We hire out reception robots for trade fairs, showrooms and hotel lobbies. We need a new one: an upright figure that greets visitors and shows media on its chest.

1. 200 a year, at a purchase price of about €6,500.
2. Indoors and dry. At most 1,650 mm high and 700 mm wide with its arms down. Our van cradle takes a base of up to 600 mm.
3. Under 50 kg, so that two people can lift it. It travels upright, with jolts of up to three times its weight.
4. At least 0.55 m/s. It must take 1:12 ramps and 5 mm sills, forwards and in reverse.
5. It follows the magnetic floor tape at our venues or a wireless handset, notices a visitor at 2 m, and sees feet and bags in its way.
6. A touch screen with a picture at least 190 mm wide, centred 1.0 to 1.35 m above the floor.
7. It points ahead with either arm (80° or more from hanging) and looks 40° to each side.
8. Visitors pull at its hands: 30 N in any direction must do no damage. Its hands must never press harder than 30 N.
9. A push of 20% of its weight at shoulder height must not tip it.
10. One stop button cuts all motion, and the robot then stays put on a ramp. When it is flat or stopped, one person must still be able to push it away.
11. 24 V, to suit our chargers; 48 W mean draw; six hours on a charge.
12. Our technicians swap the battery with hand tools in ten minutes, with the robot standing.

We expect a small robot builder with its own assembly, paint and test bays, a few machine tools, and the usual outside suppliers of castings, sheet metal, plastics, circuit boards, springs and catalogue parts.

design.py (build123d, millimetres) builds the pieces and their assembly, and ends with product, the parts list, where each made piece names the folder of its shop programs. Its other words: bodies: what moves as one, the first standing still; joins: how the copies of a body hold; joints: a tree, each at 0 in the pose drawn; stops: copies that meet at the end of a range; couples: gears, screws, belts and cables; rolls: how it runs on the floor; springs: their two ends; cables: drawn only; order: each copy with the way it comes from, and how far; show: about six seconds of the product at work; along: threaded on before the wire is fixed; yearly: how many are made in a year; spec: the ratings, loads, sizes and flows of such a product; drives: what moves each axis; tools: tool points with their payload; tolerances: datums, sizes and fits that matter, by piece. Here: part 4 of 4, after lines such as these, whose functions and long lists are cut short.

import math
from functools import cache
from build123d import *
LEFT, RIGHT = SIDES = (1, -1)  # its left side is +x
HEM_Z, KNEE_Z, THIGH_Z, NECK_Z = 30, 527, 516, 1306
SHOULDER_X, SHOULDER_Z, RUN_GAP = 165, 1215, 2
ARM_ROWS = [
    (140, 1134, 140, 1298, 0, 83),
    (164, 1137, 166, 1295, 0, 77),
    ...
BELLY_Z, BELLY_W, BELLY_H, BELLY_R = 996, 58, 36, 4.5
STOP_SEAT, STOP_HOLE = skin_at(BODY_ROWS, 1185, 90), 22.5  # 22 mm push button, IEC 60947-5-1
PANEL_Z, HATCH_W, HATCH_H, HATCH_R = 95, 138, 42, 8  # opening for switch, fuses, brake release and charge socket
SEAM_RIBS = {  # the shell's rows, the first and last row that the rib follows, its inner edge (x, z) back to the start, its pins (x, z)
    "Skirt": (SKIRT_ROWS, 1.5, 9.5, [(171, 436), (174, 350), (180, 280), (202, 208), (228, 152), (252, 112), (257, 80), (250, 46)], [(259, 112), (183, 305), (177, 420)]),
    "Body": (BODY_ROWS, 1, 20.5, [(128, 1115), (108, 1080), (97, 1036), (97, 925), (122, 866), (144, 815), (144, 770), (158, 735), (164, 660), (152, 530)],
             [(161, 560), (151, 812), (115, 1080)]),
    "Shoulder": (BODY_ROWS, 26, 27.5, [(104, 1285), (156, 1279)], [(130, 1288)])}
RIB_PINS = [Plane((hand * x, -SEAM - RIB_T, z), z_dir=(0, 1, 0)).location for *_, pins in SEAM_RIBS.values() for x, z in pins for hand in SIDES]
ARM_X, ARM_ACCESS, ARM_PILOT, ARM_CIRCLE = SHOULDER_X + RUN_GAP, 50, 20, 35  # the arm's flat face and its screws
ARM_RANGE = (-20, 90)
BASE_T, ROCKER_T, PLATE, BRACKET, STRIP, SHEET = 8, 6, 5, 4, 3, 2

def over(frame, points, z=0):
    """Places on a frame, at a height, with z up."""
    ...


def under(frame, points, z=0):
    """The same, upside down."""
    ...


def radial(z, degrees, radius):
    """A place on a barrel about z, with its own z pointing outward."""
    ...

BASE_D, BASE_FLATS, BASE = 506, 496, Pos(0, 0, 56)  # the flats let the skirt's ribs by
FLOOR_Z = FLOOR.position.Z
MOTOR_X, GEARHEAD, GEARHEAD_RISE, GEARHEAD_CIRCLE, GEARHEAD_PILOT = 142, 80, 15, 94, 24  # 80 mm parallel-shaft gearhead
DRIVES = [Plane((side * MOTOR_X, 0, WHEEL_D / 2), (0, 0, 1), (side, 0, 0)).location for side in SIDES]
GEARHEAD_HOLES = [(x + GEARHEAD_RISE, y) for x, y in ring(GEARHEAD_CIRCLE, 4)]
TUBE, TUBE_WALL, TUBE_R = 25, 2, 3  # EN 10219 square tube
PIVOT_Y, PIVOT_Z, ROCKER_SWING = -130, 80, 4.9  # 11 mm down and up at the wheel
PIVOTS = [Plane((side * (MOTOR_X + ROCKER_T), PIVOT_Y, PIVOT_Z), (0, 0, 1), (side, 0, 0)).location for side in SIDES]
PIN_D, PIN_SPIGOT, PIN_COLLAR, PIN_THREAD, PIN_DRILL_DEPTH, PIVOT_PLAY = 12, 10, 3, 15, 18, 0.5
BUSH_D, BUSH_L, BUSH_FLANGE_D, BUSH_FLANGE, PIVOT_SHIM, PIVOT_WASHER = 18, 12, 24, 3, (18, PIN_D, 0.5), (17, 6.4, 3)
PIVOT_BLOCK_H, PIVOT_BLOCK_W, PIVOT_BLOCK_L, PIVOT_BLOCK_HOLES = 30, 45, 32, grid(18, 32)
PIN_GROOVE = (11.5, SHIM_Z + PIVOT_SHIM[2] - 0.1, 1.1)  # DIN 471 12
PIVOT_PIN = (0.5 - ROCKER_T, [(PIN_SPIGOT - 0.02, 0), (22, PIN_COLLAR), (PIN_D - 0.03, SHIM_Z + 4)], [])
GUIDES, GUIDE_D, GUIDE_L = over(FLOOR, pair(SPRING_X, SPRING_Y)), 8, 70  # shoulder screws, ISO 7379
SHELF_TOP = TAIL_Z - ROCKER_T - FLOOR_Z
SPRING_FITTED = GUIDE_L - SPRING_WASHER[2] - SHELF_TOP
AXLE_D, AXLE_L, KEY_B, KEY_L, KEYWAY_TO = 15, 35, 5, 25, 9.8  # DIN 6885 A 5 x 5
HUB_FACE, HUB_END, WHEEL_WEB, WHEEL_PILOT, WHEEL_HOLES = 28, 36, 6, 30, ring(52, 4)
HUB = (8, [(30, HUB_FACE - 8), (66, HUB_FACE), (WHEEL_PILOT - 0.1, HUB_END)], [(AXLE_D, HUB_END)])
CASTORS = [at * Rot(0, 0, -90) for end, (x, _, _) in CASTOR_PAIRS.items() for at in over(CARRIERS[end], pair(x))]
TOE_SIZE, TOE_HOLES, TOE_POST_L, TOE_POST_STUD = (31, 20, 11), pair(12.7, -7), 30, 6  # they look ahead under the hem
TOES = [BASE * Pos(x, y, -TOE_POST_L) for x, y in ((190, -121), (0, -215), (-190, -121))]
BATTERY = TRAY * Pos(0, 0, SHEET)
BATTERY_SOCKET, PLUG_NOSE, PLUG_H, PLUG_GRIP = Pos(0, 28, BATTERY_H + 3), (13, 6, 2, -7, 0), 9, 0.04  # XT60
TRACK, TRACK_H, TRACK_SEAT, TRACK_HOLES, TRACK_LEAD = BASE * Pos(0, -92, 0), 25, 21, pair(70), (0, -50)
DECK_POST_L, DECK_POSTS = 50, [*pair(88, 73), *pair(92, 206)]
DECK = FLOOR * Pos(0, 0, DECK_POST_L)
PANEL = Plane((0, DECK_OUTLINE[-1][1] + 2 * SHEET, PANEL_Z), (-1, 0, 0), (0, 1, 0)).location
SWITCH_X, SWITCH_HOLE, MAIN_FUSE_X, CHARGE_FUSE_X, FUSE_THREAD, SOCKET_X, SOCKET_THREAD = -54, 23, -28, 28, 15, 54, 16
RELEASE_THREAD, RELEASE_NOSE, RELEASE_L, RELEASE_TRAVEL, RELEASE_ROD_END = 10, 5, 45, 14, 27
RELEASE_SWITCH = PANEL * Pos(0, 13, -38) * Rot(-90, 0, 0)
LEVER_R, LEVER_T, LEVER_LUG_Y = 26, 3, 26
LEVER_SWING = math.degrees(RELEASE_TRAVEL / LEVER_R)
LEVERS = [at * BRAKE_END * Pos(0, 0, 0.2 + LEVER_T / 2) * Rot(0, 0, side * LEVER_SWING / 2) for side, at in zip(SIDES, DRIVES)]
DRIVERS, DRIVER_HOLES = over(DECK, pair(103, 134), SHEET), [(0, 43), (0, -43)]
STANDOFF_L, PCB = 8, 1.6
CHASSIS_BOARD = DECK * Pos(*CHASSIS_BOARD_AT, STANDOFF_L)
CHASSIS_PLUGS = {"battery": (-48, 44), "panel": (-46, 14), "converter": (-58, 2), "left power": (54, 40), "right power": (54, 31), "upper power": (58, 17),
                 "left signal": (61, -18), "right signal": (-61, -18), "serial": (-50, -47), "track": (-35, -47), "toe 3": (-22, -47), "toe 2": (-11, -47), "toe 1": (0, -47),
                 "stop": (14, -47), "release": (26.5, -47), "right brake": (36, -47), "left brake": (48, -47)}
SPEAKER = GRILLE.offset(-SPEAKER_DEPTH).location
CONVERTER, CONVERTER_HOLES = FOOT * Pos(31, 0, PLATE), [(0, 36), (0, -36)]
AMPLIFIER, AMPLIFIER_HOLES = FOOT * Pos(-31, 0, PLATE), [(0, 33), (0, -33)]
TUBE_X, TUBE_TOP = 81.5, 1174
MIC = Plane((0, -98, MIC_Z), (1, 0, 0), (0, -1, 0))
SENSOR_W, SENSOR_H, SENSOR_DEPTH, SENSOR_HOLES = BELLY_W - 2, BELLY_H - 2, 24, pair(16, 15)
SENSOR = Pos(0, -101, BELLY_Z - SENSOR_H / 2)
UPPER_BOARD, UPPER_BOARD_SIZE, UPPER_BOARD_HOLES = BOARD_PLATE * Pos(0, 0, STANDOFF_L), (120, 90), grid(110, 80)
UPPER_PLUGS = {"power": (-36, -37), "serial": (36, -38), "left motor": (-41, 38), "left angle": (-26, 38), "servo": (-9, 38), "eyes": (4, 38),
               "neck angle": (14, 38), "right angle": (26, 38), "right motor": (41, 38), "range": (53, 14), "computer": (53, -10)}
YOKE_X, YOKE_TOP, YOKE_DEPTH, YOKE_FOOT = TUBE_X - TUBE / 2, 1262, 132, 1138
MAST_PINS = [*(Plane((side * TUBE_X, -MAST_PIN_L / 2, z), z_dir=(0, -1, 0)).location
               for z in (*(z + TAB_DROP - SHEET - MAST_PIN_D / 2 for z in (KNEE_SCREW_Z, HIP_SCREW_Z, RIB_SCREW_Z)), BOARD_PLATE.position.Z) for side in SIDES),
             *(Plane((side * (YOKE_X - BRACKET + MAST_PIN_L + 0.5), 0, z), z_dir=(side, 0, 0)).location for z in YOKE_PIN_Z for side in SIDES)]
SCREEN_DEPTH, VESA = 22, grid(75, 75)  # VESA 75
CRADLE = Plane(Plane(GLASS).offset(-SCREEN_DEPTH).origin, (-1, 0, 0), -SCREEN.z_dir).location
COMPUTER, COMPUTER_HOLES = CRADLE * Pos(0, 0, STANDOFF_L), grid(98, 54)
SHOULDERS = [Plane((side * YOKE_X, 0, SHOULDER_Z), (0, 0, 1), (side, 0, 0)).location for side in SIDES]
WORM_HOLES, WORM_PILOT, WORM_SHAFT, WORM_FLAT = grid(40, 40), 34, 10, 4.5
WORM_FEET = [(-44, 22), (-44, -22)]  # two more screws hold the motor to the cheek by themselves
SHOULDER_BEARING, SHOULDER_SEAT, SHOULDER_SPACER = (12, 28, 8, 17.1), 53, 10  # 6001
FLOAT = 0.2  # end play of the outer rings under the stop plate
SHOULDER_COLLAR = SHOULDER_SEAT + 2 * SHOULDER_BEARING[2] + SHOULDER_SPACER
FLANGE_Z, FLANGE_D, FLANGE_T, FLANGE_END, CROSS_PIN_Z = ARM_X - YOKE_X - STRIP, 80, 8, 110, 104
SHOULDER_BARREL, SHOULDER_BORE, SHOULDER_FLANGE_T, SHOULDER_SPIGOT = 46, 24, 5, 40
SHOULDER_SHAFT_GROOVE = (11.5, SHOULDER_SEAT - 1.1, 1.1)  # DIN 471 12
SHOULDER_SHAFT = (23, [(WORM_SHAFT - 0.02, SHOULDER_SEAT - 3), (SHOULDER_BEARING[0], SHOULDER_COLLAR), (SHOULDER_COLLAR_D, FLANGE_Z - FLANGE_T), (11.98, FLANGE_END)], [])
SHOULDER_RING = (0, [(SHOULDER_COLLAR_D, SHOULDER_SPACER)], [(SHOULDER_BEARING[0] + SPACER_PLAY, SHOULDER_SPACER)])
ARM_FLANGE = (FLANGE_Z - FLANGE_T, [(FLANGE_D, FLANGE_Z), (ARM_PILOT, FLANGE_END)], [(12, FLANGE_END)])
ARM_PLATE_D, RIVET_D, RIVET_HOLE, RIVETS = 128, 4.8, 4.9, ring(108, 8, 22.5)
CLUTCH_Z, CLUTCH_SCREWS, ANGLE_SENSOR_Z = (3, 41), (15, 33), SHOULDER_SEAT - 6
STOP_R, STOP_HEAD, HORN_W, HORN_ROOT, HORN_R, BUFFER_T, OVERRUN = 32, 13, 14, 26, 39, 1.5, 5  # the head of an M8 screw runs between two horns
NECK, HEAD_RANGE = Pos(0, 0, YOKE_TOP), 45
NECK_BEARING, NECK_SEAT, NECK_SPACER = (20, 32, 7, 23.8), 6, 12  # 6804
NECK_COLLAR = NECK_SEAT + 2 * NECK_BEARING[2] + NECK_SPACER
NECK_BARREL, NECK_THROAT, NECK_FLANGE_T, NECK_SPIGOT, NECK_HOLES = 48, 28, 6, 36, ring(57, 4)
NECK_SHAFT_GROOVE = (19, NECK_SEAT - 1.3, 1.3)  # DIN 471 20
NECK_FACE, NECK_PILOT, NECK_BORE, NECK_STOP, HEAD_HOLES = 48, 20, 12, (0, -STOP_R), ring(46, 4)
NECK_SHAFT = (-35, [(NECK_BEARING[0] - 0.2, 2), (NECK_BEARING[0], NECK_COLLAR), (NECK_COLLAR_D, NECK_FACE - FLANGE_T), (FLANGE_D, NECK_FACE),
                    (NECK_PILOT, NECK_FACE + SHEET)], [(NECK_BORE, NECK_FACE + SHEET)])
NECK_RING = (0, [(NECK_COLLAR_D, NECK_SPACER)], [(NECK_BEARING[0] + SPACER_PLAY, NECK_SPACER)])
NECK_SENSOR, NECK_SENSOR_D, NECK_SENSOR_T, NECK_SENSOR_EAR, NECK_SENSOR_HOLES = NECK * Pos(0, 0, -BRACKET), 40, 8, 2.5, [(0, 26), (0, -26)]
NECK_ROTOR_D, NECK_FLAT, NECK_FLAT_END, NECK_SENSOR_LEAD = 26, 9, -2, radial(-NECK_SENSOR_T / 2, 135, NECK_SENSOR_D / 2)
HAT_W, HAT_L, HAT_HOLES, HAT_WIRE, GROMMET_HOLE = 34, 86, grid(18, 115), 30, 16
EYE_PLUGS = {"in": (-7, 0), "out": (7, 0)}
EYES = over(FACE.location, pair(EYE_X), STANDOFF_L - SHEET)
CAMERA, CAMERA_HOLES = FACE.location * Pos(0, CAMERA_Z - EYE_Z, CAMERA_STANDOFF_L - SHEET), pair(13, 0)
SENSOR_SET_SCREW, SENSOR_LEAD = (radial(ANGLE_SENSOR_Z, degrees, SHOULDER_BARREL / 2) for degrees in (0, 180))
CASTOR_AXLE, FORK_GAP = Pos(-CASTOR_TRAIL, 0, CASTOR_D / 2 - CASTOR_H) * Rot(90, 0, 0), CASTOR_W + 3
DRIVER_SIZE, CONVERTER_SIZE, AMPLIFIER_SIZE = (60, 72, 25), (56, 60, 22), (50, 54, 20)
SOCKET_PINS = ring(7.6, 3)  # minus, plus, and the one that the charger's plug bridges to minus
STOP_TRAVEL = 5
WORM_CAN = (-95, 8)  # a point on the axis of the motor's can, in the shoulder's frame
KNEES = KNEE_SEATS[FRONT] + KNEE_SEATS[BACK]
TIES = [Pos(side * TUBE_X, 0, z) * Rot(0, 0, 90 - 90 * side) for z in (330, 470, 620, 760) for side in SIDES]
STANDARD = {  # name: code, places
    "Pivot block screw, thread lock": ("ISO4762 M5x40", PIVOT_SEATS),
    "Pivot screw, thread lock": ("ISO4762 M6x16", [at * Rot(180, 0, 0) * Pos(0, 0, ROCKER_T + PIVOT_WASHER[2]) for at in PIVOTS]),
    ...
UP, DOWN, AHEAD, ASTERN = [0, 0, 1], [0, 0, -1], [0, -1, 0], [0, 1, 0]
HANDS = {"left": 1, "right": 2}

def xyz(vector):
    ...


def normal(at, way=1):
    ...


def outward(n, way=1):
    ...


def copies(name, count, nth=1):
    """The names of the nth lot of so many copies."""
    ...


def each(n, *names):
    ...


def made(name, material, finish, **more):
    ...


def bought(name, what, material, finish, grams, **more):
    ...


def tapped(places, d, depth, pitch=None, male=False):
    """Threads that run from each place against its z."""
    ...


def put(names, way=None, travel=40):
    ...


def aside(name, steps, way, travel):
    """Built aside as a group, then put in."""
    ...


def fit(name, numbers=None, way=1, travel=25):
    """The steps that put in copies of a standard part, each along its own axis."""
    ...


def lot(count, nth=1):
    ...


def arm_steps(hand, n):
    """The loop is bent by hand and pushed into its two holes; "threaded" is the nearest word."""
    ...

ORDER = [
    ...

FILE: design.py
    *(put(f"Screw cap-{n}", xyz(seat.z_dir), 15) for n, seat in enumerate(KNEES, 1)),
    *(step for hand, n in HANDS.items() for step in arm_steps(hand, n)),
    *aside("head front", [put("Head front-1"), put("Visor-1", ASTERN, 140), *aside("brow block", [put("Brow block-1"), *fit("Block insert", lot(2, 3))], ASTERN, 140),
                          put(copies("Ear ring", 2), ASTERN, 60), put("Crest-1", [0, -0.7, 0.7]),
                          *(put(f"Ear disc-{n}", outward(n), 15) for n in (1, 2)), *fit("Ear screw")], AHEAD, 200), *fit("Block screw", (5, 6)),
    *aside("head back", [put("Head back-1"), put("Crest-2", [0, 0.7, 0.7])], ASTERN, 200), *fit("Shell screw", [6])]

STEEL, ALLOY, BLACK, ZINC, WHITE = "mild steel S235", "aluminium 6061-T6", "black paint", "zinc steel", "white paint"
WHEEL_MOTOR = "brushless gear motor 24 V 60 W 3000 rpm with Hall encoder and power-off brake 0.06 N m with release lever, gearbox 50:1, 80 x 80, keyed shaft 15"
WHEEL_UNIT = "drive wheel 200 x 36, rubber tyre on an aluminium disc, 4 holes on 52"
CASTOR = "swivel castor, top plate 60 x 60, 63 x 22 rubber, 84 high, 50 kg"
WORM = "worm gear motor 24 V 15 W 8 rpm, 8 N m, 500:1, 82 x 58, keyed shaft 10 mm, with suppression capacitors"
POT = "hollow-shaft potentiometer 10k, 34 x 8, D bore 10"
NECK_POT = "hollow-shaft potentiometer 10k, 40 x 8, D bore 20, with two ears"
RELEASE = "turn-to-lock pull control with twin Bowden cables and NC switch 24 V 2 A, bush M10, stroke 14"
SERVO_UNIT = "hobby servo standard 65 g, digital, 270 deg, 3.2 N m, with potentiometer, spline of 25 teeth"
STOP = "latching emergency stop button for a 22 mm hole, mushroom head 40, 2 NC 3 A"
TOUCH = "touch screen 10.1 inch, picture 217 x 136, glass 229 x 161, open frame, 12 V 5 W, VESA 75"
RANGE_FINDER = "infrared range sensor 5 V, 0.2 to 3 m, two windows"
FUSES = {"Main": "panel fuse holder 6 x 30, 30 A, with 25 A fuse", "Charge": "panel fuse holder 6 x 30 with 5 A fuse"}
SOCKET = "GX16 charge socket, 3 pins, 7 A, with nut"
SNAP_CAP = "snap cap 19 with cup washer, for M4"
CONDUIT = "flexible nylon conduit 13, cut to length"

PIECES = {
    **made("Skirt front", "ABS", WHITE), **made("Skirt back", "ABS", WHITE), **made("Body front", "ABS", WHITE), **made("Body back", "ABS", WHITE),
    **made("Head front", "ABS", WHITE), **made("Head back", "ABS", WHITE), **made("Left arm", "PA6", WHITE), **made("Right arm", "PA6", WHITE),
    **made("Visor", "acrylic", "#101012 plastic"), **made("Crest", "ABS", "#b9b8b4 paint"), **made("Ear disc", "PA12", "#b9b8b4 paint"),
    **made("Shoulder cap", "ABS", "#2a2388 paint"), **made("Shoulder knob", "PA12", "#2a2388 paint"),
    **{name: piece for what in ("Hip block", "Chest block", "Brow block", "Ear ring", "Left lug", "Right lug") for name, piece in made(what, "ABS", "grey plastic").items()},
    **{name: piece for what in SEAM_RIBS for name, piece in made(f"{what} rib", "ABS", "white plastic").items()},
    **made("Speaker ring", "PETG", "grey plastic"), **made("Screen gasket", "foam", "black foam"),
    **made("Skid", "acetal (POM)", "black plastic"),
    **{name: piece for what in ("Base plate", "Left rocker arm", "Right rocker arm", "Castor carrier", "Rear castor carrier", "Battery tray", "Battery strap",
                                "Mast foot", "Mast tube", "Knee plate", "Hip plate", "Rib plate", "Board plate", "Yoke") for name, piece in made(what, STEEL, BLACK).items()},
    **{name: piece for what in ("Servo bracket", "Arm plate", "Shoulder stop plate", "Neck stop plate", "Head frame", "Skirt bracket")
       for name, piece in made(what, STEEL, ZINC).items()},
    **made("Mast post", "free-cutting steel 11SMnPb30", ZINC), **made("Battery pad", "foam", "black foam"),
    **made("Deck", "aluminium 5052-H32", "aluminium"), **made("Cradle", "aluminium 5052-H32", "aluminium"),
    **{name: piece for what in ("Pivot block", "Hub", "Shoulder housing", "Shoulder spacer", "Arm flange", "Neck housing", "Neck spacer", "Neck shaft")
       for name, piece in made(what, ALLOY, "aluminium").items()},
    **made("Shoulder shaft", "steel C45", "blackened steel"), **made("Pivot pin", "steel C45", "blackened steel"), **made("Rocker spring", "spring steel", "spring steel"),
    **made("Chassis board", "FR4", "green"), **made("Upper board", "FR4", "green"), **made("Eye board", "FR4", "green"),
    **bought("Wheel motor", WHEEL_MOTOR, "aluminium", "grey paint", 2100, threads=tapped(over(Pos(), GEARHEAD_HOLES), 6, 16)), **bought("Brake lever", WHEEL_MOTOR, "steel", ZINC, 8),
    **bought("Wheel motor shaft", WHEEL_MOTOR, "steel", "steel", 80, threads=tapped([Pos(0, 0, AXLE_L)], 6, 16)),
    **bought("Key", "parallel key DIN6885 A 5 x 5 x 25, steel C45", "steel C45", "bright steel", 4.7),
    **bought("Clutch key", "parallel key DIN6885 A 3 x 3 x 16, steel C45", "steel C45", "bright steel", 1.08),
    **bought("Cross pin", "slotted spring pin ISO 8752 4 x 18, heavy duty, 11.24 kN", "spring steel", "oiled spring steel", 1.053),
    **bought("Arm rivet", "load-spreading blind rivet for plastics, three legs, diameter 4.8, grip 3 to 8", "aluminium", "aluminium", 0.9, set=True),
    **bought("Hub washer", "shaft end washer 25 x 6.4 x 4", "steel", ZINC, 14.4), **bought("Spring washer", "thick washer DIN 7349 M8, 21 x 4", "steel", ZINC, 9.1),
    **bought("Wheel", WHEEL_UNIT, "aluminium", "aluminium", 435), **bought("Tyre", WHEEL_UNIT, "rubber", "black rubber", 350),
    **bought("Carrier spacer", "aluminium round spacer M6 x 20, plain, outside 12", "aluminium", "aluminium", 4.4),
    **bought("Castor plate", CASTOR, ZINC, ZINC, 86), **bought("Castor fork", CASTOR, ZINC, ZINC, 102), **bought("Castor wheel", CASTOR, "rubber", "grey", 62),
    **bought("Droop pad", "self-adhesive rubber washer 16 x 8.5 x 3", "rubber", "black rubber", 0.5), **bought("Bump sleeve", "rubber buffer sleeve 15 x 7.6 x 23", "rubber", "black rubber", 3.6),
    **bought("Pivot bush", "flanged sintered bush 12 x 18 x 12, flange 24 x 3", "sintered bronze", "bronze", 15.12),
    **bought("Pivot washer", "thick washer DIN 7349 M6, 17 x 3", "steel", ZINC, 4.6), **bought("Pivot shim", "shim ring DIN 988 12 x 18 x 0.5", "steel", "steel", 0.55),
    **bought("Pivot circlip", "circlip DIN 471 for a shaft of 12", "spring steel", "blackened spring steel", 0.5),
    **bought("Guide screw", f"shoulder screw 8 x {GUIDE_L}, M6, ISO 7379, 12.9, set with thread lock", "alloy steel 12.9", "blackened steel", 35,
             threads=tapped([Pos(0, 0, -2.6)], 6, 8.4, male=True)),
    **bought("Mast pin", "grooved pin ISO 8740 4 x 30, mild steel", "steel", BLACK, 2.9),
    **bought("Lug washer", "thick washer DIN 7349 M4, 12 x 1.6", "steel", ZINC, 1.2),
    **bought("Toe sensor", "photoelectric distance sensor 24 V, laser class 1, range 1 m, NPN output, 31 x 20 x 11", "PBT", "black plastic", 12),
    **bought("Toe sensor post", "brass hexagon spacer M3 x 30, male and female", "brass", "brass", 6.5,
             threads=tapped([Rot(180, 0, 0)], 3, 8) + tapped([Pos(0, 0, TOE_POST_L + TOE_POST_STUD)], 3, TOE_POST_STUD, male=True)),
    **bought("Track sensor", "magnetic track sensor 24 V, 160 wide, RS-485", "aluminium", "black paint", 150),
    **bought("Battery", "lithium battery pack 24 V 15 Ah, 30 A, with protection board, thermistor and XT60 socket", "ABS", "blue plastic", 2900),
    **bought("Battery plug", "XT60 plug, 2 poles, 30 A", "pa66", "yellow plastic", 3.4),
    **bought("Deck post", "brass hexagon spacer M4 x 50, tapped at both ends", "brass", "brass", 16,
             threads=tapped([Pos(0, 0, DECK_POST_L), Rot(180, 0, 0)], 4, 10)),
    **bought("Wheel driver", "brushless motor driver 24 V 8 A with Hall inputs and brake", "aluminium", "black paint", 170),
    **bought("Converter", "DC converter 24 V to 12 V 5 A", "aluminium", "aluminium", 130),
    **bought("Amplifier", "audio amplifier 12 V 15 W", "aluminium", "black paint", 70),
    **bought("Main switch", "round rocker switch, hole 23, on-off, 10 A 24 V DC", "pa6", "black plastic", 8.5),
    **{name: piece for use, what in FUSES.items() for name, piece in (
        bought(f"{use} fuse holder", what, "bakelite", "black plastic", 14, threads=tapped([Pos()], FUSE_THREAD, 12, 1, True))
        | bought(f"{use} fuse holder nut", what, "pa6", "black plastic", 0.5, threads=tapped([Pos(0, 0, 3)], FUSE_THREAD, 3, 1))).items()},
    **bought("Charge socket", SOCKET, "zinc", "nickel", 12, threads=tapped([Pos(0, 0, 9.5)], SOCKET_THREAD, 11.5, 1, True)),
    **bought("Charge socket nut", SOCKET, "brass", "nickel", 1.4, threads=tapped([Pos(0, 0, 2)], SOCKET_THREAD, 2, 1)),
    **bought("Release control", RELEASE, "zinc", "nickel", 38, threads=tapped([Pos(0, 0, RELEASE_NOSE)], RELEASE_THREAD, RELEASE_NOSE + SHEET, 1, True)),
    **bought("Release control nut", RELEASE, "brass", "nickel", 2.3, threads=tapped([Pos(0, 0, 3)], RELEASE_THREAD, 3, 1)),
    **bought("Release rod", RELEASE, "steel", ZINC, 10, threads=tapped([Pos(0, 0, RELEASE_NOSE + 8)], 6, 8, male=True)),
    **bought("Release knob", RELEASE, "pa6", "black plastic", 3.4, threads=tapped(under(Pos(), [(0, 0)], RELEASE_NOSE), 6, 10)),
    **{name: piece for place, panel in (("Floor", BASE_T), ("Neck", STRIP), ("Head", SHEET))
       for name, piece in bought(f"{place} grommet", f"rubber cable grommet for a 16 mm hole in {panel} mm sheet", "rubber", "black rubber", 1 + panel / 10).items()},
    **bought("Cable tie", "nylon cable tie, 4.8 wide", "pa66", "natural white nylon", 1.4),
    **bought("Range sensor", RANGE_FINDER, "ABS", "white plastic", 35, threads=tapped(under(Pos(), SENSOR_HOLES), 3, 8)),
    **bought("Range sensor window", RANGE_FINDER, "PC", "#8b8b88 plastic", 1),
    **bought("Screen", TOUCH, "steel", "#0c0c0d paint", 720, threads=tapped(under(Pos(), VESA, -SCREEN_DEPTH), 4, 9)),
    **bought("Screen glass", TOUCH, "glass", "#2b2c30 paint", 80),
    **bought("Computer", "Android computer, four cores 1.8 GHz, 2 GB, wireless, 12 V 6 W", "FR4", "green", 85),
    **bought("Camera", "USB camera module 2 megapixel, 32 x 32, 5 V", "FR4", "black plastic", 12),
    **bought("Microphone", "electret microphone 9.7 with lead", "aluminium", "black", 0.6),
    **bought("Speaker", "loudspeaker 4 inch, 8 ohm, 15 W", ZINC, "black paint", 272),
    **bought("Shoulder motor", WORM, "aluminium", "aluminium", 820, threads=tapped(over(Pos(0, 0, -BRACKET), WORM_HOLES + WORM_FEET), 5, 10)),
    **bought("Shoulder motor shaft", WORM, "steel", "steel", 21),
    **bought("Slip clutch", "friction slip coupling 6.5 N m, 32 x 38, keyed bores 10", "steel", "blackened steel", 170,
             threads=tapped([radial(z, 0, 16) for z in CLUTCH_SCREWS], 4, 11)),
    **bought("Angle sensor", POT, "pa6", "black plastic", 9), **bought("Angle sensor rotor", POT, "pom", "white plastic", 1.3),
    **bought("Neck sensor", NECK_POT, "pa6", "black plastic", 10), **bought("Neck sensor rotor", NECK_POT, "pom", "white plastic", 2.2),
    **bought("Shoulder shaft circlip", "circlip DIN 471 for a shaft of 12", "spring steel", "blackened spring steel", 0.5),
    **bought("Neck shaft circlip", "circlip DIN 471 for a shaft of 20", "spring steel", "blackened spring steel", 1.3),
    **bought("Buffer", "flat rubber end cap for a bar of 14 x 4, 13 deep", "rubber", "black rubber", 1.1),
    **bought("Neck servo", SERVO_UNIT, "pa6, glass-filled", "black plastic", 64), **bought("Neck servo output", SERVO_UNIT, "steel", "steel", 1.3),
    **bought("Neck clutch", "friction slip hub 2 N m, 22 x 20, for a servo's spline of 25 teeth, stub 12 with a flat", "steel", "blackened steel", 55),

    **bought("Emergency stop body", STOP, "pa6", "yellow plastic", 14, threads=tapped([Pos()], 22, 13, 1.5, True)),
    **bought("Emergency stop head", STOP, "pa6", "red plastic", 14), **bought("Emergency stop contacts", STOP, "pa6", "grey plastic", 28),
    **bought("Emergency stop nut", STOP, "pa6", "grey plastic", 4, threads=tapped([Pos(0, 0, 6)], 22, 6, 1.5)),
    **bought("Screw cap washer", SNAP_CAP, "pa6", "white plastic", 0.3), **bought("Screw cap", SNAP_CAP, "PP", "white plastic", 0.8),
    **bought("Left loop", CONDUIT, "pa6", "black plastic", 17, flexible=True), **bought("Right loop", CONDUIT, "pa6", "black plastic", 17, flexible=True),
    **{f"{joint} bearing {part} ring": {"bought": code} for joint, code in (("Shoulder", "BEARING 6001"), ("Neck", "BEARING 6804")) for part in ("outer", "inner")},
    **{name: {"bought": code} for name, (code, _) in STANDARD.items()}}

BODIES = {
    "frame": ["Base plate-1"],
    **{f"{hand} wheel": [*each(n, "Wheel motor shaft", "Key", "Hub", "Hub washer", "Hub screw, thread lock", "Wheel", "Tyre"), *copies("Wheel screw, thread lock", 4, n)] for hand, n in HANDS.items()},
    **{f"{hand} rocker": [f"{hand.capitalize()} rocker arm-1", *copies("Gearhead screw, thread lock", 4, n),
                          *each(n, "Wheel motor", "Pivot pin", "Pivot washer", "Pivot screw, thread lock", "Pivot shim", "Pivot circlip")] for hand, n in HANDS.items()},
    **{f"{hand} brake lever": [f"Brake lever-{n}"] for hand, n in HANDS.items()}, "release knob": each(1, "Release rod", "Release knob"),
    **{f"castor fork {n}": [f"Castor fork-{n}"] for n in lot(4)}, **{f"castor wheel {n}": [f"Castor wheel-{n}"] for n in lot(4)},
    **{f"{hand} arm": [f"{hand.capitalize()} arm-1", f"{hand.capitalize()} loop-1", *copies("Arm screw, thread lock", 4, n), *copies("Clutch set screw, thread lock", 2, n),
                       *copies("Shoulder bearing inner ring", 2, n), *copies("Clutch key", 2, n), *copies("Arm rivet", len(RIVETS), n),
                       *each(n, "Shoulder motor shaft", "Slip clutch", "Angle sensor rotor", "Shoulder shaft", "Shoulder spacer", "Shoulder shaft circlip", "Arm flange", "Cross pin",
                             "Stop screw, thread lock", "Arm plate", "Cap rod, nylon patch", "Shoulder cap", "Shoulder knob", "Knob insert")] for hand, n in HANDS.items()},
    "head": [*each(1, "Neck shaft", "Neck spacer", "Neck shaft circlip", "Neck sensor rotor", "Neck set screw, thread lock", "Neck servo output", "Neck clutch",
                   "Head frame", "Camera", "Head front", "Head back", "Visor", "Brow block"),
             *(copy for name in ("Neck bearing inner ring", "Eye board", "Crest", "Ear disc", "Ear ring", "Camera standoff") for copy in copies(name, 2)),
             *copies("Head screw, thread lock", 4), *copies("Ear screw", 4), "Stop screw, thread lock-3", "Head grommet-1",
             *copies("Board standoff", 4, 4), *copies("Board screw", 6, 3), *copies("Block insert", 2, 3), *copies("Block screw", 2, 3), "Shell standoff-14", "Shell screw-6"],
    "stop button": ["Emergency stop head-1"]}


def joined(kind, names, hosts):
    """One join for each name, to the host at the same place in its list."""
    return [[name, host, kind] for name, host in zip(names, hosts)]


JOINS = [
    *([tube, f"{plate}-1", "weld"] for tube in copies("Mast tube", 2) for plate in ("Mast foot", "Knee plate", "Hip plate", "Board plate", "Rib plate", "Yoke")),  # MIG
    *joined("press", copies("Shell standoff", 16), ["Knee plate-1"] * 8 + ["Hip plate-1"] * 2 + ["Rib plate-1"] * 2 + ["Yoke-1", "Head frame-1", *copies("Skirt bracket", 2, 2)]),
    *joined("press", copies("Board standoff", 16) + copies("Camera standoff", 2), ["Deck-1"] * 4 + ["Board plate-1"] * 4 + ["Cradle-1"] * 4 + ["Head frame-1"] * 6),
    *joined("press", copies("Clinch nut", 4), ["Deck-1"] * 4), *joined("press", copies("Pivot bush", 4), ["Pivot block-1"] * 2 + ["Pivot block-2"] * 2),
    *joined("press", copies("Bump sleeve", 2), copies("Guide screw", 2)), *joined("press", copies("Mast pin", len(MAST_PINS)), copies("Mast tube", 2) * len(MAST_PINS)),
    ["Battery plug-1", "Battery-1", "press"], ["Neck clutch-1", "Neck servo output-1", "press"],  # a plug and a spline, both pushed on
    *joined("press", copies("Block insert", 6), ["Hip block-1"] * 2 + ["Chest block-1"] * 2 + ["Brow block-1"] * 2),
    *joined("press", copies("Lug insert", 2), ["Left lug-1", "Right lug-1"]), *joined("press", copies("Knob insert", 2), copies("Shoulder knob", 2)),
    *joined("press", copies("Cross pin", 2), copies("Shoulder shaft", 2)),
    *joined("stake", copies("Arm rivet", 2 * len(RIVETS)), ["Left arm-1"] * len(RIVETS) + ["Right arm-1"] * len(RIVETS)),  # set by its mandrel
    *joined("glue", copies("Buffer", 6), ["Shoulder stop plate-1"] * 2 + ["Shoulder stop plate-2"] * 2 + ["Neck stop plate-1"] * 2),
    *joined("press", copies("Shoulder bearing inner ring", 4), ["Shoulder shaft-1"] * 2 + ["Shoulder shaft-2"] * 2),
    *joined("press", copies("Neck bearing inner ring", 2), ["Neck shaft-1"] * 2), *joined("snap", copies("Screw cap", 8), copies("Screw cap washer", 8)),
    *joined("snap", copies("Shoulder shaft circlip", 2), copies("Shoulder shaft", 2)), *joined("snap", copies("Pivot circlip", 2), copies("Pivot pin", 2)),
    ["Neck shaft circlip-1", "Neck shaft-1", "snap"], ["Main switch-1", "Deck-1", "snap"],
    *joined("tie", copies("Cable tie", len(TIES)), copies("Mast tube", 2) * len(TIES)),
    *(join for rib, shell in (("Skirt", "Skirt"), ("Body", "Body"), ("Shoulder", "Body"))
      for join in joined("glue", copies(f"{rib} rib", 4), [f"{shell} front-1"] * 2 + [f"{shell} back-1"] * 2)),
    *joined("glue", copies("Rib pin", len(RIB_PINS)), [rib for name, (*_, pins) in SEAM_RIBS.items() for rib in copies(f"{name} rib", 2) * len(pins)]),
    *joined("glue", ["Left lug-1", "Right lug-1"], ["Skirt front-1"] * 2), *joined("glue", copies("Crest", 2), ["Head front-1", "Head back-1"]),
    *joined("glue", [*copies("Ear disc", 2), *copies("Ear ring", 2), "Visor-1", "Brow block-1"], ["Head front-1"] * 6),
    *joined("glue", ["Hip block-1", "Chest block-1"], ["Body front-1"] * 2), *joined("glue", copies("Droop pad", 2), ["Base plate-1"] * 2),
    ["Speaker ring-1", "Skirt front-1", "glue"], ["Microphone-1", "Chest block-1", "glue"], ["Battery pad-1", "Battery strap-1", "glue"], ["Screen gasket-1", "Screen-1", "glue"],
    ["Left loop-1", "Left arm-1", "glue"], ["Right loop-1", "Right arm-1", "glue"]]

JOINTS = [
    *({"name": f"{hand} rocker swing", "type": "hinge", "on": "frame", "moves": f"{hand} rocker", "at": xyz(PIVOTS[n - 1].position), "axis": [1, 0, 0],
       "range": [-ROCKER_SWING, ROCKER_SWING]} for hand, n in HANDS.items()),
    *({"name": f"{hand} wheel", "type": "hinge", "on": f"{hand} rocker", "moves": f"{hand} wheel", "at": xyz(DRIVES[n - 1].position), "axis": [1, 0, 0]} for hand, n in HANDS.items()),
    {"name": "brake release", "type": "slide", "on": "frame", "moves": "release knob", "at": xyz(PANEL.position), "axis": ASTERN, "range": [0, RELEASE_TRAVEL],
     "holds_by": ["Release control-1", "Release rod-1"]},
    *({"name": f"{hand} brake lever", "type": "hinge", "on": f"{hand} rocker", "moves": f"{hand} brake lever", "at": xyz(LEVERS[n - 1].position), "axis": [1, 0, 0],
       "range": [0, LEVER_SWING]} for hand, n in HANDS.items()),
    *({"name": f"castor swivel {n}", "type": "hinge", "on": "frame", "moves": f"castor fork {n}", "at": xyz(at.position), "axis": UP} for n, at in enumerate(CASTORS, 1)),
    *({"name": f"castor wheel {n}", "type": "hinge", "on": f"castor fork {n}", "moves": f"castor wheel {n}", "at": xyz((at * CASTOR_AXLE).position), "axis": [1, 0, 0]}
      for n, at in enumerate(CASTORS, 1)),
    *({"name": f"{hand} shoulder", "type": "hinge", "on": "frame", "moves": f"{hand} arm", "at": [SIDES[n - 1] * SHOULDER_X, 0, SHOULDER_Z], "axis": [-1, 0, 0],
       "range": list(ARM_RANGE)} for hand, n in HANDS.items()),
    {"name": "head yaw", "type": "hinge", "on": "frame", "moves": "head", "at": [0, 0, NECK_Z], "axis": UP, "range": [-HEAD_RANGE, HEAD_RANGE]},
    {"name": "emergency stop", "type": "slide", "on": "frame", "moves": "stop button", "at": xyz(STOP_SEAT.origin), "axis": xyz(-STOP_SEAT.z_dir), "range": [0, STOP_TRAVEL]}]


def cable(d, colour, *stations):
    """A station is a point, or a point and the cable's way there; a body's name between them says what the next ones lie on."""
    body, points = "frame", []
    for station in stations:
        if isinstance(station, str):
            body = station
        else:
            points.append((body, Vector(station[0]), Vector(station[1])) if len(station) == 2 else (body, Vector(station), None))
    return {"d": d, "finish": f"{colour} rubber", "through": [
        [body, xyz(at), xyz((points[k + 1][1] - points[k - 1][1] if way is None else way).normalized())] for k, (body, at, way) in enumerate(points)]}


def off(frame, x, y, z):
    """A cable leaves a face along the frame's z."""
    return (frame * Pos(x, y, z)).position, normal(frame)


def onto(frame, x, y, z):
    """A cable meets a face against the frame's z."""
    return (frame * Pos(x, y, z)).position, normal(frame, -1)


def chassis(plug, end=off, shift=0):
    return end(CHASSIS_BOARD, CHASSIS_PLUGS[plug][0] + shift, CHASSIS_PLUGS[plug][1], PCB)


def upper(plug, end=off):
    return end(UPPER_BOARD, *UPPER_PLUGS[plug], PCB)


def computer(side, y):
    return onto(COMPUTER, -36 * side, y, 9)


def eye(n, plug, end):
    return end(EYES[n] * Pos(*EYE_PLUGS[plug], 0) * Rot(180, 0, 0), 0, 0, 0)


def up_the_mast(side, y):
    return [((side * (TUBE_X - TUBE), y, z), UP) for z in (310, 515, 815)]


def up_the_neck(x):
    return [((x, HAT_WIRE, 1177), UP), ((x, HAT_WIRE, 1210), UP), "head", ((x, 10, 1243), (0, -0.85, 0.5)), ((x, -1, 1260), UP), ((x, 0, 1312), UP)]


def from_battery(x):
    return [off(BATTERY * BATTERY_SOCKET, x, 0, PLUG_H), ((x, -44, 246), ASTERN)]


def through_deck(x, y, way=UP):
    return (x, y, DECK.position.Z + SHEET), way


def through_floor(x, y):
    """Between the wheel motors' ends and down the floor's grommet."""
    return [((x, 34, 138 - 4 * y), (0, -1, -0.6)), ((x, TRACK_LEAD[1] + y, FLOOR_Z), DOWN), ((x, TRACK_LEAD[1] + y, BASE.position.Z), DOWN)]


def toe(n):
    return (TOES[n - 1] * Pos(0, TOE_SIZE[1] / 2, -TOE_SIZE[2] / 2)).position, AHEAD


def socket(pin, way):
    x, y = SOCKET_PINS[pin]
    return (PANEL * Pos(SOCKET_X + x, y, -14)).position, way


PANEL_BACK = PANEL * Rot(180, 0, 0)


def release_cable(hand, n):
    """From the knob's rod, in a bow over the rear castor carrier, through the lug on the brake to its lever."""
    side, (x, _, z) = SIDES[n - 1], LEVERS[n - 1].position
    return cable(4, "black", "release knob", off(PANEL_BACK, -side * 2.2, 0, RELEASE_ROD_END), "frame", off(PANEL_BACK, -side * 2.2, 0, RELEASE_L + 4), ((side * 24, 125, 101), AHEAD),
                 f"{hand} rocker", ((x, LEVER_LUG_Y + 8, z - LEVER_R), AHEAD), ((x, LEVER_LUG_Y - 6, z - LEVER_R), AHEAD),
                 f"{hand} brake lever", ((LEVERS[n - 1] * Pos(LEVER_R, -side * 4, 0)).position, AHEAD))


def to_computer(side, x, y):
    return [((side * x, -37, 1078), (0, -0.3, 1)), (side * (x - 4), -58, 1140 + y), computer(side, y)]


# Supply rails:
#   24 V, 25 A: battery, its XT60 plug, main fuse, XT60 inlet of the chassis board. All peaks together are 23 A.
#   24 V drives, 30 A: two relays in series, each with its coil in one of the stop button's two contacts, so that either cuts every drive. The second closes when
#     a 10 ohm resistor has charged the rail, through a resettable fuse and a small relay whose coil lies in the second contact too.
#     The controller reads the volts behind both large relays, and won't start with any of the three contacts welded.
#     The rail feeds both wheel drivers (3.8 A each, 7.5 A at peak; XT30).
#   24 V upper drives, 7 A: a fuse on the chassis board, then the mast's cable (0.75 mm2, VH) to the upper board: 2 A at peak for each shoulder, 1 A for the servo's supply.
#   24 V switched, 5 A: a fuse on the chassis board, then the main switch. It feeds converter, controllers, floor sensors and, through the brake release's switch,
#     the stop button, and so relays and brakes: with the knob pulled no drive has power.
#   24 V brakes, 0.4 A: from the stop button's second contact, through a transistor on the chassis board. Without current they hold each wheel with 3 N m:
#     60 N at the floor, more than a 1:12 ramp asks and less than lifts the rear castors.
#   Charge, 5 A: socket, fuse and a diode on the chassis board, so that the socket's pins are dead. Its third pin tells the controller, which keeps the relays open.
#   12 V, 5 A: the converter, behind a resettable fuse of 2.6 A on the chassis board, for computer, screen and amplifier.
#   6 V, 3 A: on the upper board, for the neck servo.   5 V, 1 A: on the chassis board for its controller, and on the upper board for its controller,
#     the angle sensors, range sensor and eyes.
# Each wheel motor's phases and Hall sensors go to its driver, which the chassis board sets and reads; the track sensor (RS-485) and three toe sensors go there too.
# Each shoulder motor goes to a DRV8871 on the upper board, and its angle sensor to an analogue input there; the servo takes its pulses from that board,
# which reads the head's true angle from the neck sensor.
# Serial lines join chassis board, upper board and computer (3.3 V); leads between boards run pin to pin. Camera, microphone, screen and amplifier hang on the computer.
CABLES = [
    cable(4.5, "red", *from_battery(3.6), (14, 130, 226), through_deck(28, 195, DOWN), onto(PANEL_BACK, MAIN_FUSE_X, 0, 36)),  # battery to main fuse
    cable(4.5, "red", ((22, 229, PANEL_Z), (-1, -0.6, 0)), through_deck(15, 205), ((-14, 196, 172), (-1, -0.3, 0)), chassis("battery", onto, 3.6)),  # fuse to board
    cable(4.5, "black", *from_battery(-3.6), (-30, 120, 222), chassis("battery", onto, -3.6)),
    *(cable(2.5, "red", off(PANEL_BACK, SWITCH_X, y, 25), through_deck(50 + y, 206), (6, 176, 184 + y), chassis("panel", onto, shift)) for y, shift in ((3.5, 4), (-3.5, 8))),
    cable(2.5, "red", ((-34, 229, PANEL_Z), (-0.8, -1, 0)), ((-44, 213, PANEL_Z), (-1, 0, 0)), socket(1, ASTERN)),  # charge fuse to socket
    cable(2.5, "red", off(PANEL_BACK, CHARGE_FUSE_X, 0, 36), through_deck(-28, 198), (-36, 174, 164), chassis("panel", onto)),
    cable(2.5, "black", socket(0, AHEAD), through_deck(-55, 204), (-64, 178, 164), chassis("panel", onto, -8)),
    cable(2, "grey", socket(2, AHEAD), through_deck(-49, 200), (-38, 178, 158), chassis("panel", onto, -4)),
    *(release_cable(hand, n) for hand, n in HANDS.items()),
    cable(3, "yellow", off(RELEASE_SWITCH, 0, 0, 0), ((0, 212, 135), UP), ((14, 150, 172), AHEAD), chassis("release", onto)),
    *(lead for hand, n in HANDS.items() for side, top in [(SIDES[n - 1], DRIVER_SIZE[2])] for lead in (
        cable(5, "red", chassis(f"{hand} power"), ((27 + side * 50, 162, 184 - side * 16), (side, 0, 0)), onto(DRIVERS[n - 1], -side * 4, 22, top)),
        cable(4, "grey", chassis(f"{hand} signal"), ((side * 77, 118, 158), (side, 0, 0)), onto(DRIVERS[n - 1], -side * 11, -14, top)),
        cable(6, "black", off(DRIVERS[n - 1], side * 12, -24, top), ((side * 104, 84, 163), (-side * 0.4, -1, 0)), f"{hand} rocker", ((side * 93, GEARHEAD / 2, 125), (0, -1, -1))),
        cable(3, "black", chassis(f"{hand} brake"), (18 + side * 20, 62, 156), f"{hand} rocker", ((side * 24, 18, 139), (0, -0.6, -0.8))))),
    cable(4, "grey", chassis("track"), ((-22, 68, 150), (0.6, -1, 0)), *through_floor(0, -3), ((0, -70, 40), AHEAD), ((0, -80, 40), AHEAD)),
    cable(3, "grey", chassis("toe 1"), ((2, 68, 146), AHEAD), *through_floor(3.5, 0), ((28, -60, 40), (1, -0.4, 0)), (115, -80, 38), ((166, -92, 24), (1, -0.3, -0.2)), toe(1)),
    cable(3, "grey", chassis("toe 2"), ((-7, 68, 146), AHEAD), *through_floor(-3.5, 0), ((-28, -64, 42), (-1, -0.3, 0)), ((-72, -73, 46), (-1, 0, 0)), ((-90, -91, 49), AHEAD),
          ((-68, -108, 50), (1, 0, 0)), ((-24, -118, 44), (1, -0.6, -0.2)), ((0, -175, 24), AHEAD), toe(2)),
    cable(3, "grey", chassis("toe 3"), ((-14, 68, 144), (0.4, -1, 0)), *through_floor(0, 3.5), ((-28, -56, 38), (-1, -0.3, 0)), (-115, -78, 36), ((-166, -92, 24), (-1, -0.3, -0.2)), toe(3)),
    cable(4.5, "red", chassis("converter"), (-30, 104, 206), ((28, 46, 227), (0.3, -1, 0)), onto(CONVERTER, 0, 18, CONVERTER_SIZE[2])),
    cable(3.5, "red", off(CONVERTER, -12, -10, CONVERTER_SIZE[2]), ((0, -10, 220), (-1, 0, 0)), onto(AMPLIFIER, 12, -10, AMPLIFIER_SIZE[2])),
    cable(3, "black", off(AMPLIFIER, -8, -20, AMPLIFIER_SIZE[2]), (-48, -70, 240), onto(SPEAKER * Pos(-39, 0, -12) * Rot(0, -130, 0), 0, 0, 0)),
    cable(6, "red", chassis("upper power"), (56, 100, 210), *up_the_mast(LEFT, 0), ((46, 24, 860), UP), upper("power", onto)),
    cable(4, "red", off(CONVERTER, 14, -16, CONVERTER_SIZE[2]), *up_the_mast(LEFT, -7), ((54, 26, 880), UP), ((54, 22, 990), UP), *to_computer(LEFT, 50, -12)),
    cable(4, "yellow", chassis("stop"), (30, 74, 210), *up_the_mast(LEFT, 7), ((55, 34, 880), UP), ((46, 38, 1078), UP), (16, 46, 1160),
          onto(STOP_SEAT.location * Rot(180, 0, 0), 0, 0, 47)),
    cable(4, "grey", chassis("serial"), (-48, 72, 200), *up_the_mast(RIGHT, 4), ((-46, 22, 860), UP), upper("serial", onto)),
    cable(3, "grey", off(AMPLIFIER, -14, 0, AMPLIFIER_SIZE[2]), *up_the_mast(RIGHT, -4), ((-58, 40, 880), UP), ((-56, 30, 990), UP), *to_computer(RIGHT, 52, 0)),
    cable(3, "grey", upper("computer"), ((-48, 34, 950), UP), *to_computer(RIGHT, 44, -12)),
    cable(3, "grey", upper("range"), ((-46, 22, 965), UP), (-26, -18, 1000), ((0, SENSOR.position.Y + SENSOR_DEPTH, BELLY_Z), AHEAD)),
    *(lead for hand, n in HANDS.items() for side in [SIDES[n - 1]] for lead in (
        cable(4, "red", upper(f"{hand} motor"), ((side * 42, 18, 990), UP), onto(SHOULDERS[n - 1] * Pos(WORM_CAN[0] - 25, WORM_CAN[1], -25) * Rot(0, -90, 0), 0, 0, 0)),
        cable(3, "grey", upper(f"{hand} angle"), ((side * 28, 24, 1000), UP), (side * 50, 30, 1080), (side * 84, 30, 1104), ((side * (YOKE_X + ANGLE_SENSOR_Z), 0, 1178), UP),
              onto(SHOULDERS[n - 1] * SENSOR_LEAD, 0, 0, 0)))),
    cable(3, "orange", upper("servo"), ((9, 24, 1000), UP), ((10, 32, 1142), UP), ((0, 10.1, 1171), AHEAD)),
    cable(3, "grey", upper("neck angle"), ((-15, 26, 1000), UP), ((-28, 38, 1150), UP), ((-30, 38, 1228), UP), onto(NECK_SENSOR * NECK_SENSOR_LEAD, 0, 0, 0)),
    cable(3, "grey", upper("eyes"), ((-6, 26, 1000), UP), *up_the_neck(-1.7), (-26, -24, 1362), eye(1, "in", onto)),
    cable(3, "grey", "head", eye(1, "out", off), ((0, -46, 1380), (1, 0, 0)), eye(0, "in", onto)),
    cable(3, "black", off(COMPUTER, -36, 0, 9), (10, -52, 1160), ((2, 4, 1144), ASTERN), *up_the_neck(1.7), (1, -30, 1341), onto(CAMERA * Rot(180, 0, 0), 0, 0, 0)),
    cable(2.5, "black", (MIC.origin, ASTERN), ((-2, -80, 1090), (0, 1, 0.3)), ((-16, -64, 1150), UP), computer(RIGHT, 12)),
    cable(3, "black", off(COMPUTER, -36, 12, 9), ((CRADLE * Pos(-22, 28, 34)).position, (-0.6, 0, 0.8)), onto(CRADLE, -8, 42, 0))]  # to the screen


def limit(d, z, size, **more):
    """Of a diameter about z, at a height."""
    return {"at": [0, d / 2, z], "size": size, **more}


def level(d, z, place):
    """Of a face across z, which reaches a little beyond the diameter named."""
    return {"at": [0, d / 2 + 0.1, z], "place": place}


def toleranced(face, *features):
    """The datums are a point on a face and the first feature."""
    return {"general": "ISO 2768-mK", "datums": [face, features[0]["at"]], "features": list(features)}


def bearing_stack(joint, bearing, seat, collar, spacer, groove_z, housing_fits, shaft_fits):
    """Collar, groove and spacer leave the circlip 0.02 of play at the worst; seat, end face and spacer leave the outer rings 0.1."""
    inner, outer, *_ = bearing
    _, [(spacer_d, length)], [(spacer_bore, _)] = spacer
    return {f"{joint} housing": toleranced([0, outer / 2 - 0.5, seat], limit(outer, seat + 2, "H7", ra=0.8),
                                           level(outer - 1, seat, 0.03), level(outer + 4, collar + FLOAT, 0.03), *housing_fits),
            f"{joint} shaft": toleranced([0, inner / 2 + 1, collar], limit(inner, collar - 3, "js6", ra=0.8),
                                         level(inner + 1, collar, 0.02), level(inner - 0.4, groove_z, 0.02), level(inner - 0.4, seat, 0.05), *shaft_fits),
            f"{joint} spacer": toleranced([0, spacer_d / 2 - 1, 0], limit(spacer_bore, length / 2, "H10"), *(level(spacer_d - 2, end, 0.02) for end in (0, length)))}


TOLERANCES = {
    **bearing_stack("Shoulder", SHOULDER_BEARING, SHOULDER_SEAT, SHOULDER_COLLAR, SHOULDER_RING, SHOULDER_SHAFT_GROOVE[1],
                    [limit(WORM_PILOT, 8, "H8"), limit(SHOULDER_SPIGOT, -1, "h9")],
                    [limit(SHOULDER_SHAFT[1][0][0], CLUTCH_SCREWS[1], "h8"), limit(SHOULDER_SHAFT[1][-1][0], FLANGE_Z, "h8"),
                     limit(SHOULDER_SHAFT_GROOVE[0], SHOULDER_SEAT - 0.5, "h11")]),
    **bearing_stack("Neck", NECK_BEARING, NECK_SEAT, NECK_COLLAR, NECK_RING, NECK_SHAFT_GROOVE[1], [limit(NECK_SPIGOT, -1, "h9")],
                    [limit(NECK_BORE, 0, "H7"), limit(NECK_SHAFT[1][0][0], -8, "h9"), limit(NECK_PILOT, NECK_FACE + 1, "h9"),
                     limit(NECK_SHAFT_GROOVE[0], NECK_SEAT - 0.5, "h11")]),
    "Arm flange": toleranced([0, STOP_R, FLANGE_Z], limit(ARM_FLANGE[2][0][0], FLANGE_Z - 3, "H7"), limit(ARM_PILOT, FLANGE_Z + 2, "h9")),
    "Hub": toleranced([0, WHEEL_PILOT, HUB_FACE], limit(AXLE_D, HUB_FACE - 3, "H7"), limit(HUB[1][-1][0], HUB_FACE + 3, "h9")),
    "Pivot pin": toleranced([0, PIN_D / 2 + 2, PIN_COLLAR], limit(PIVOT_PIN[1][-1][0], 20, "h7", ra=0.8), limit(PIVOT_PIN[1][0][0], -2, "h8"),
                            *(level(PIN_GROOVE[0], PIN_GROOVE[1] + wall, 0.04) for wall in (0, PIN_GROOVE[2]))),
    "Pivot block": toleranced([FLOOR_Z - PIVOT_Z, 0, PIVOT_BLOCK_L / 2], limit(BUSH_D, PIVOT_BLOCK_L / 2, "H7"))}

product = {
    "name": "Reception robot with chest screen",
    "yearly": 200,
    "pieces": PIECES,
    "bodies": BODIES,
    "joins": JOINS,
    "joints": JOINTS,
    "stops": [{"joint": f"{hand} rocker swing", "at": at, "between": [f"{hand.capitalize()} rocker arm-1", f"{rubber}-{n}"]}
              for hand, n in HANDS.items() for at, rubber in ((-ROCKER_SWING, "Droop pad"), (ROCKER_SWING, "Bump sleeve"))],
    "couples": [{"follows": f"{hand} brake lever", "drive": "brake release", "ratio": LEVER_SWING / RELEASE_TRAVEL, "cable": True} for hand in HANDS],
    "springs": [{"copy": f"Rocker spring-{n}", "from": [f"{hand} rocker", xyz((GUIDES[n - 1] * Pos(0, 0, SHELF_TOP)).position)],
                 "to": ["frame", xyz((GUIDES[n - 1] * Pos(0, 0, SHELF_TOP + SPRING_FITTED)).position)]} for hand, n in HANDS.items()],
    "rolls": {"along": AHEAD, "driven_by": "left wheel",
              "wheels": [*([f"{hand} wheel", f"Tyre-{n}"] for hand, n in HANDS.items()), *([f"castor wheel {n}", f"Castor wheel-{n}"] for n in lot(4))]},
    "drives": [  # wheels: 0.191 N m x 50 x 0.81; shoulders: what the slip clutch passes; neck: a third of the servo's stall torque, and at peak what its clutch passes
        *({"joint": f"{hand} wheel", "by": each(n, "Wheel motor", "Wheel motor shaft"), "rated": 7.7, "peak": 15, "speed": 360, "brake": True} for hand, n in HANDS.items()),
        *({"joint": f"{hand} shoulder", "by": each(n, "Shoulder motor", "Shoulder motor shaft"), "rated": 6.5, "peak": 6.5, "speed": 45} for hand, n in HANDS.items()),
        {"joint": "head yaw", "by": ["Neck servo-1", "Neck servo output-1"], "rated": 1.1, "peak": 2, "speed": 60}],
    "tools": [{"on": f"{hand.capitalize()} arm-1", "at": [SIDES[n - 1] * (ARM_ROWS[-1][0] + 2), ARM_ROWS[-1][4], ARM_ROWS[-1][1]], "payload_kg": 0} for hand, n in HANDS.items()],
    "tolerances": TOLERANCES,
    "cables": CABLES,
    "order": ORDER,
    "show": [{"move": {"left wheel": 170}, "seconds": 1.5},
             {"light": True, "move": {"head yaw": 35, "right shoulder": 85}, "seconds": 2},
             {"move": {"head yaw": -35, "right shoulder": 30, "left shoulder": 70}, "seconds": 1.7},
             {"move": {"head yaw": 0, "right shoulder": 0, "left shoulder": 0}, "seconds": 1.7}],
    "spec": {"size": [600, 550, 1500], "grams": 40000,
             "volts": 24, "watts": 48, "run_hours": 6}}
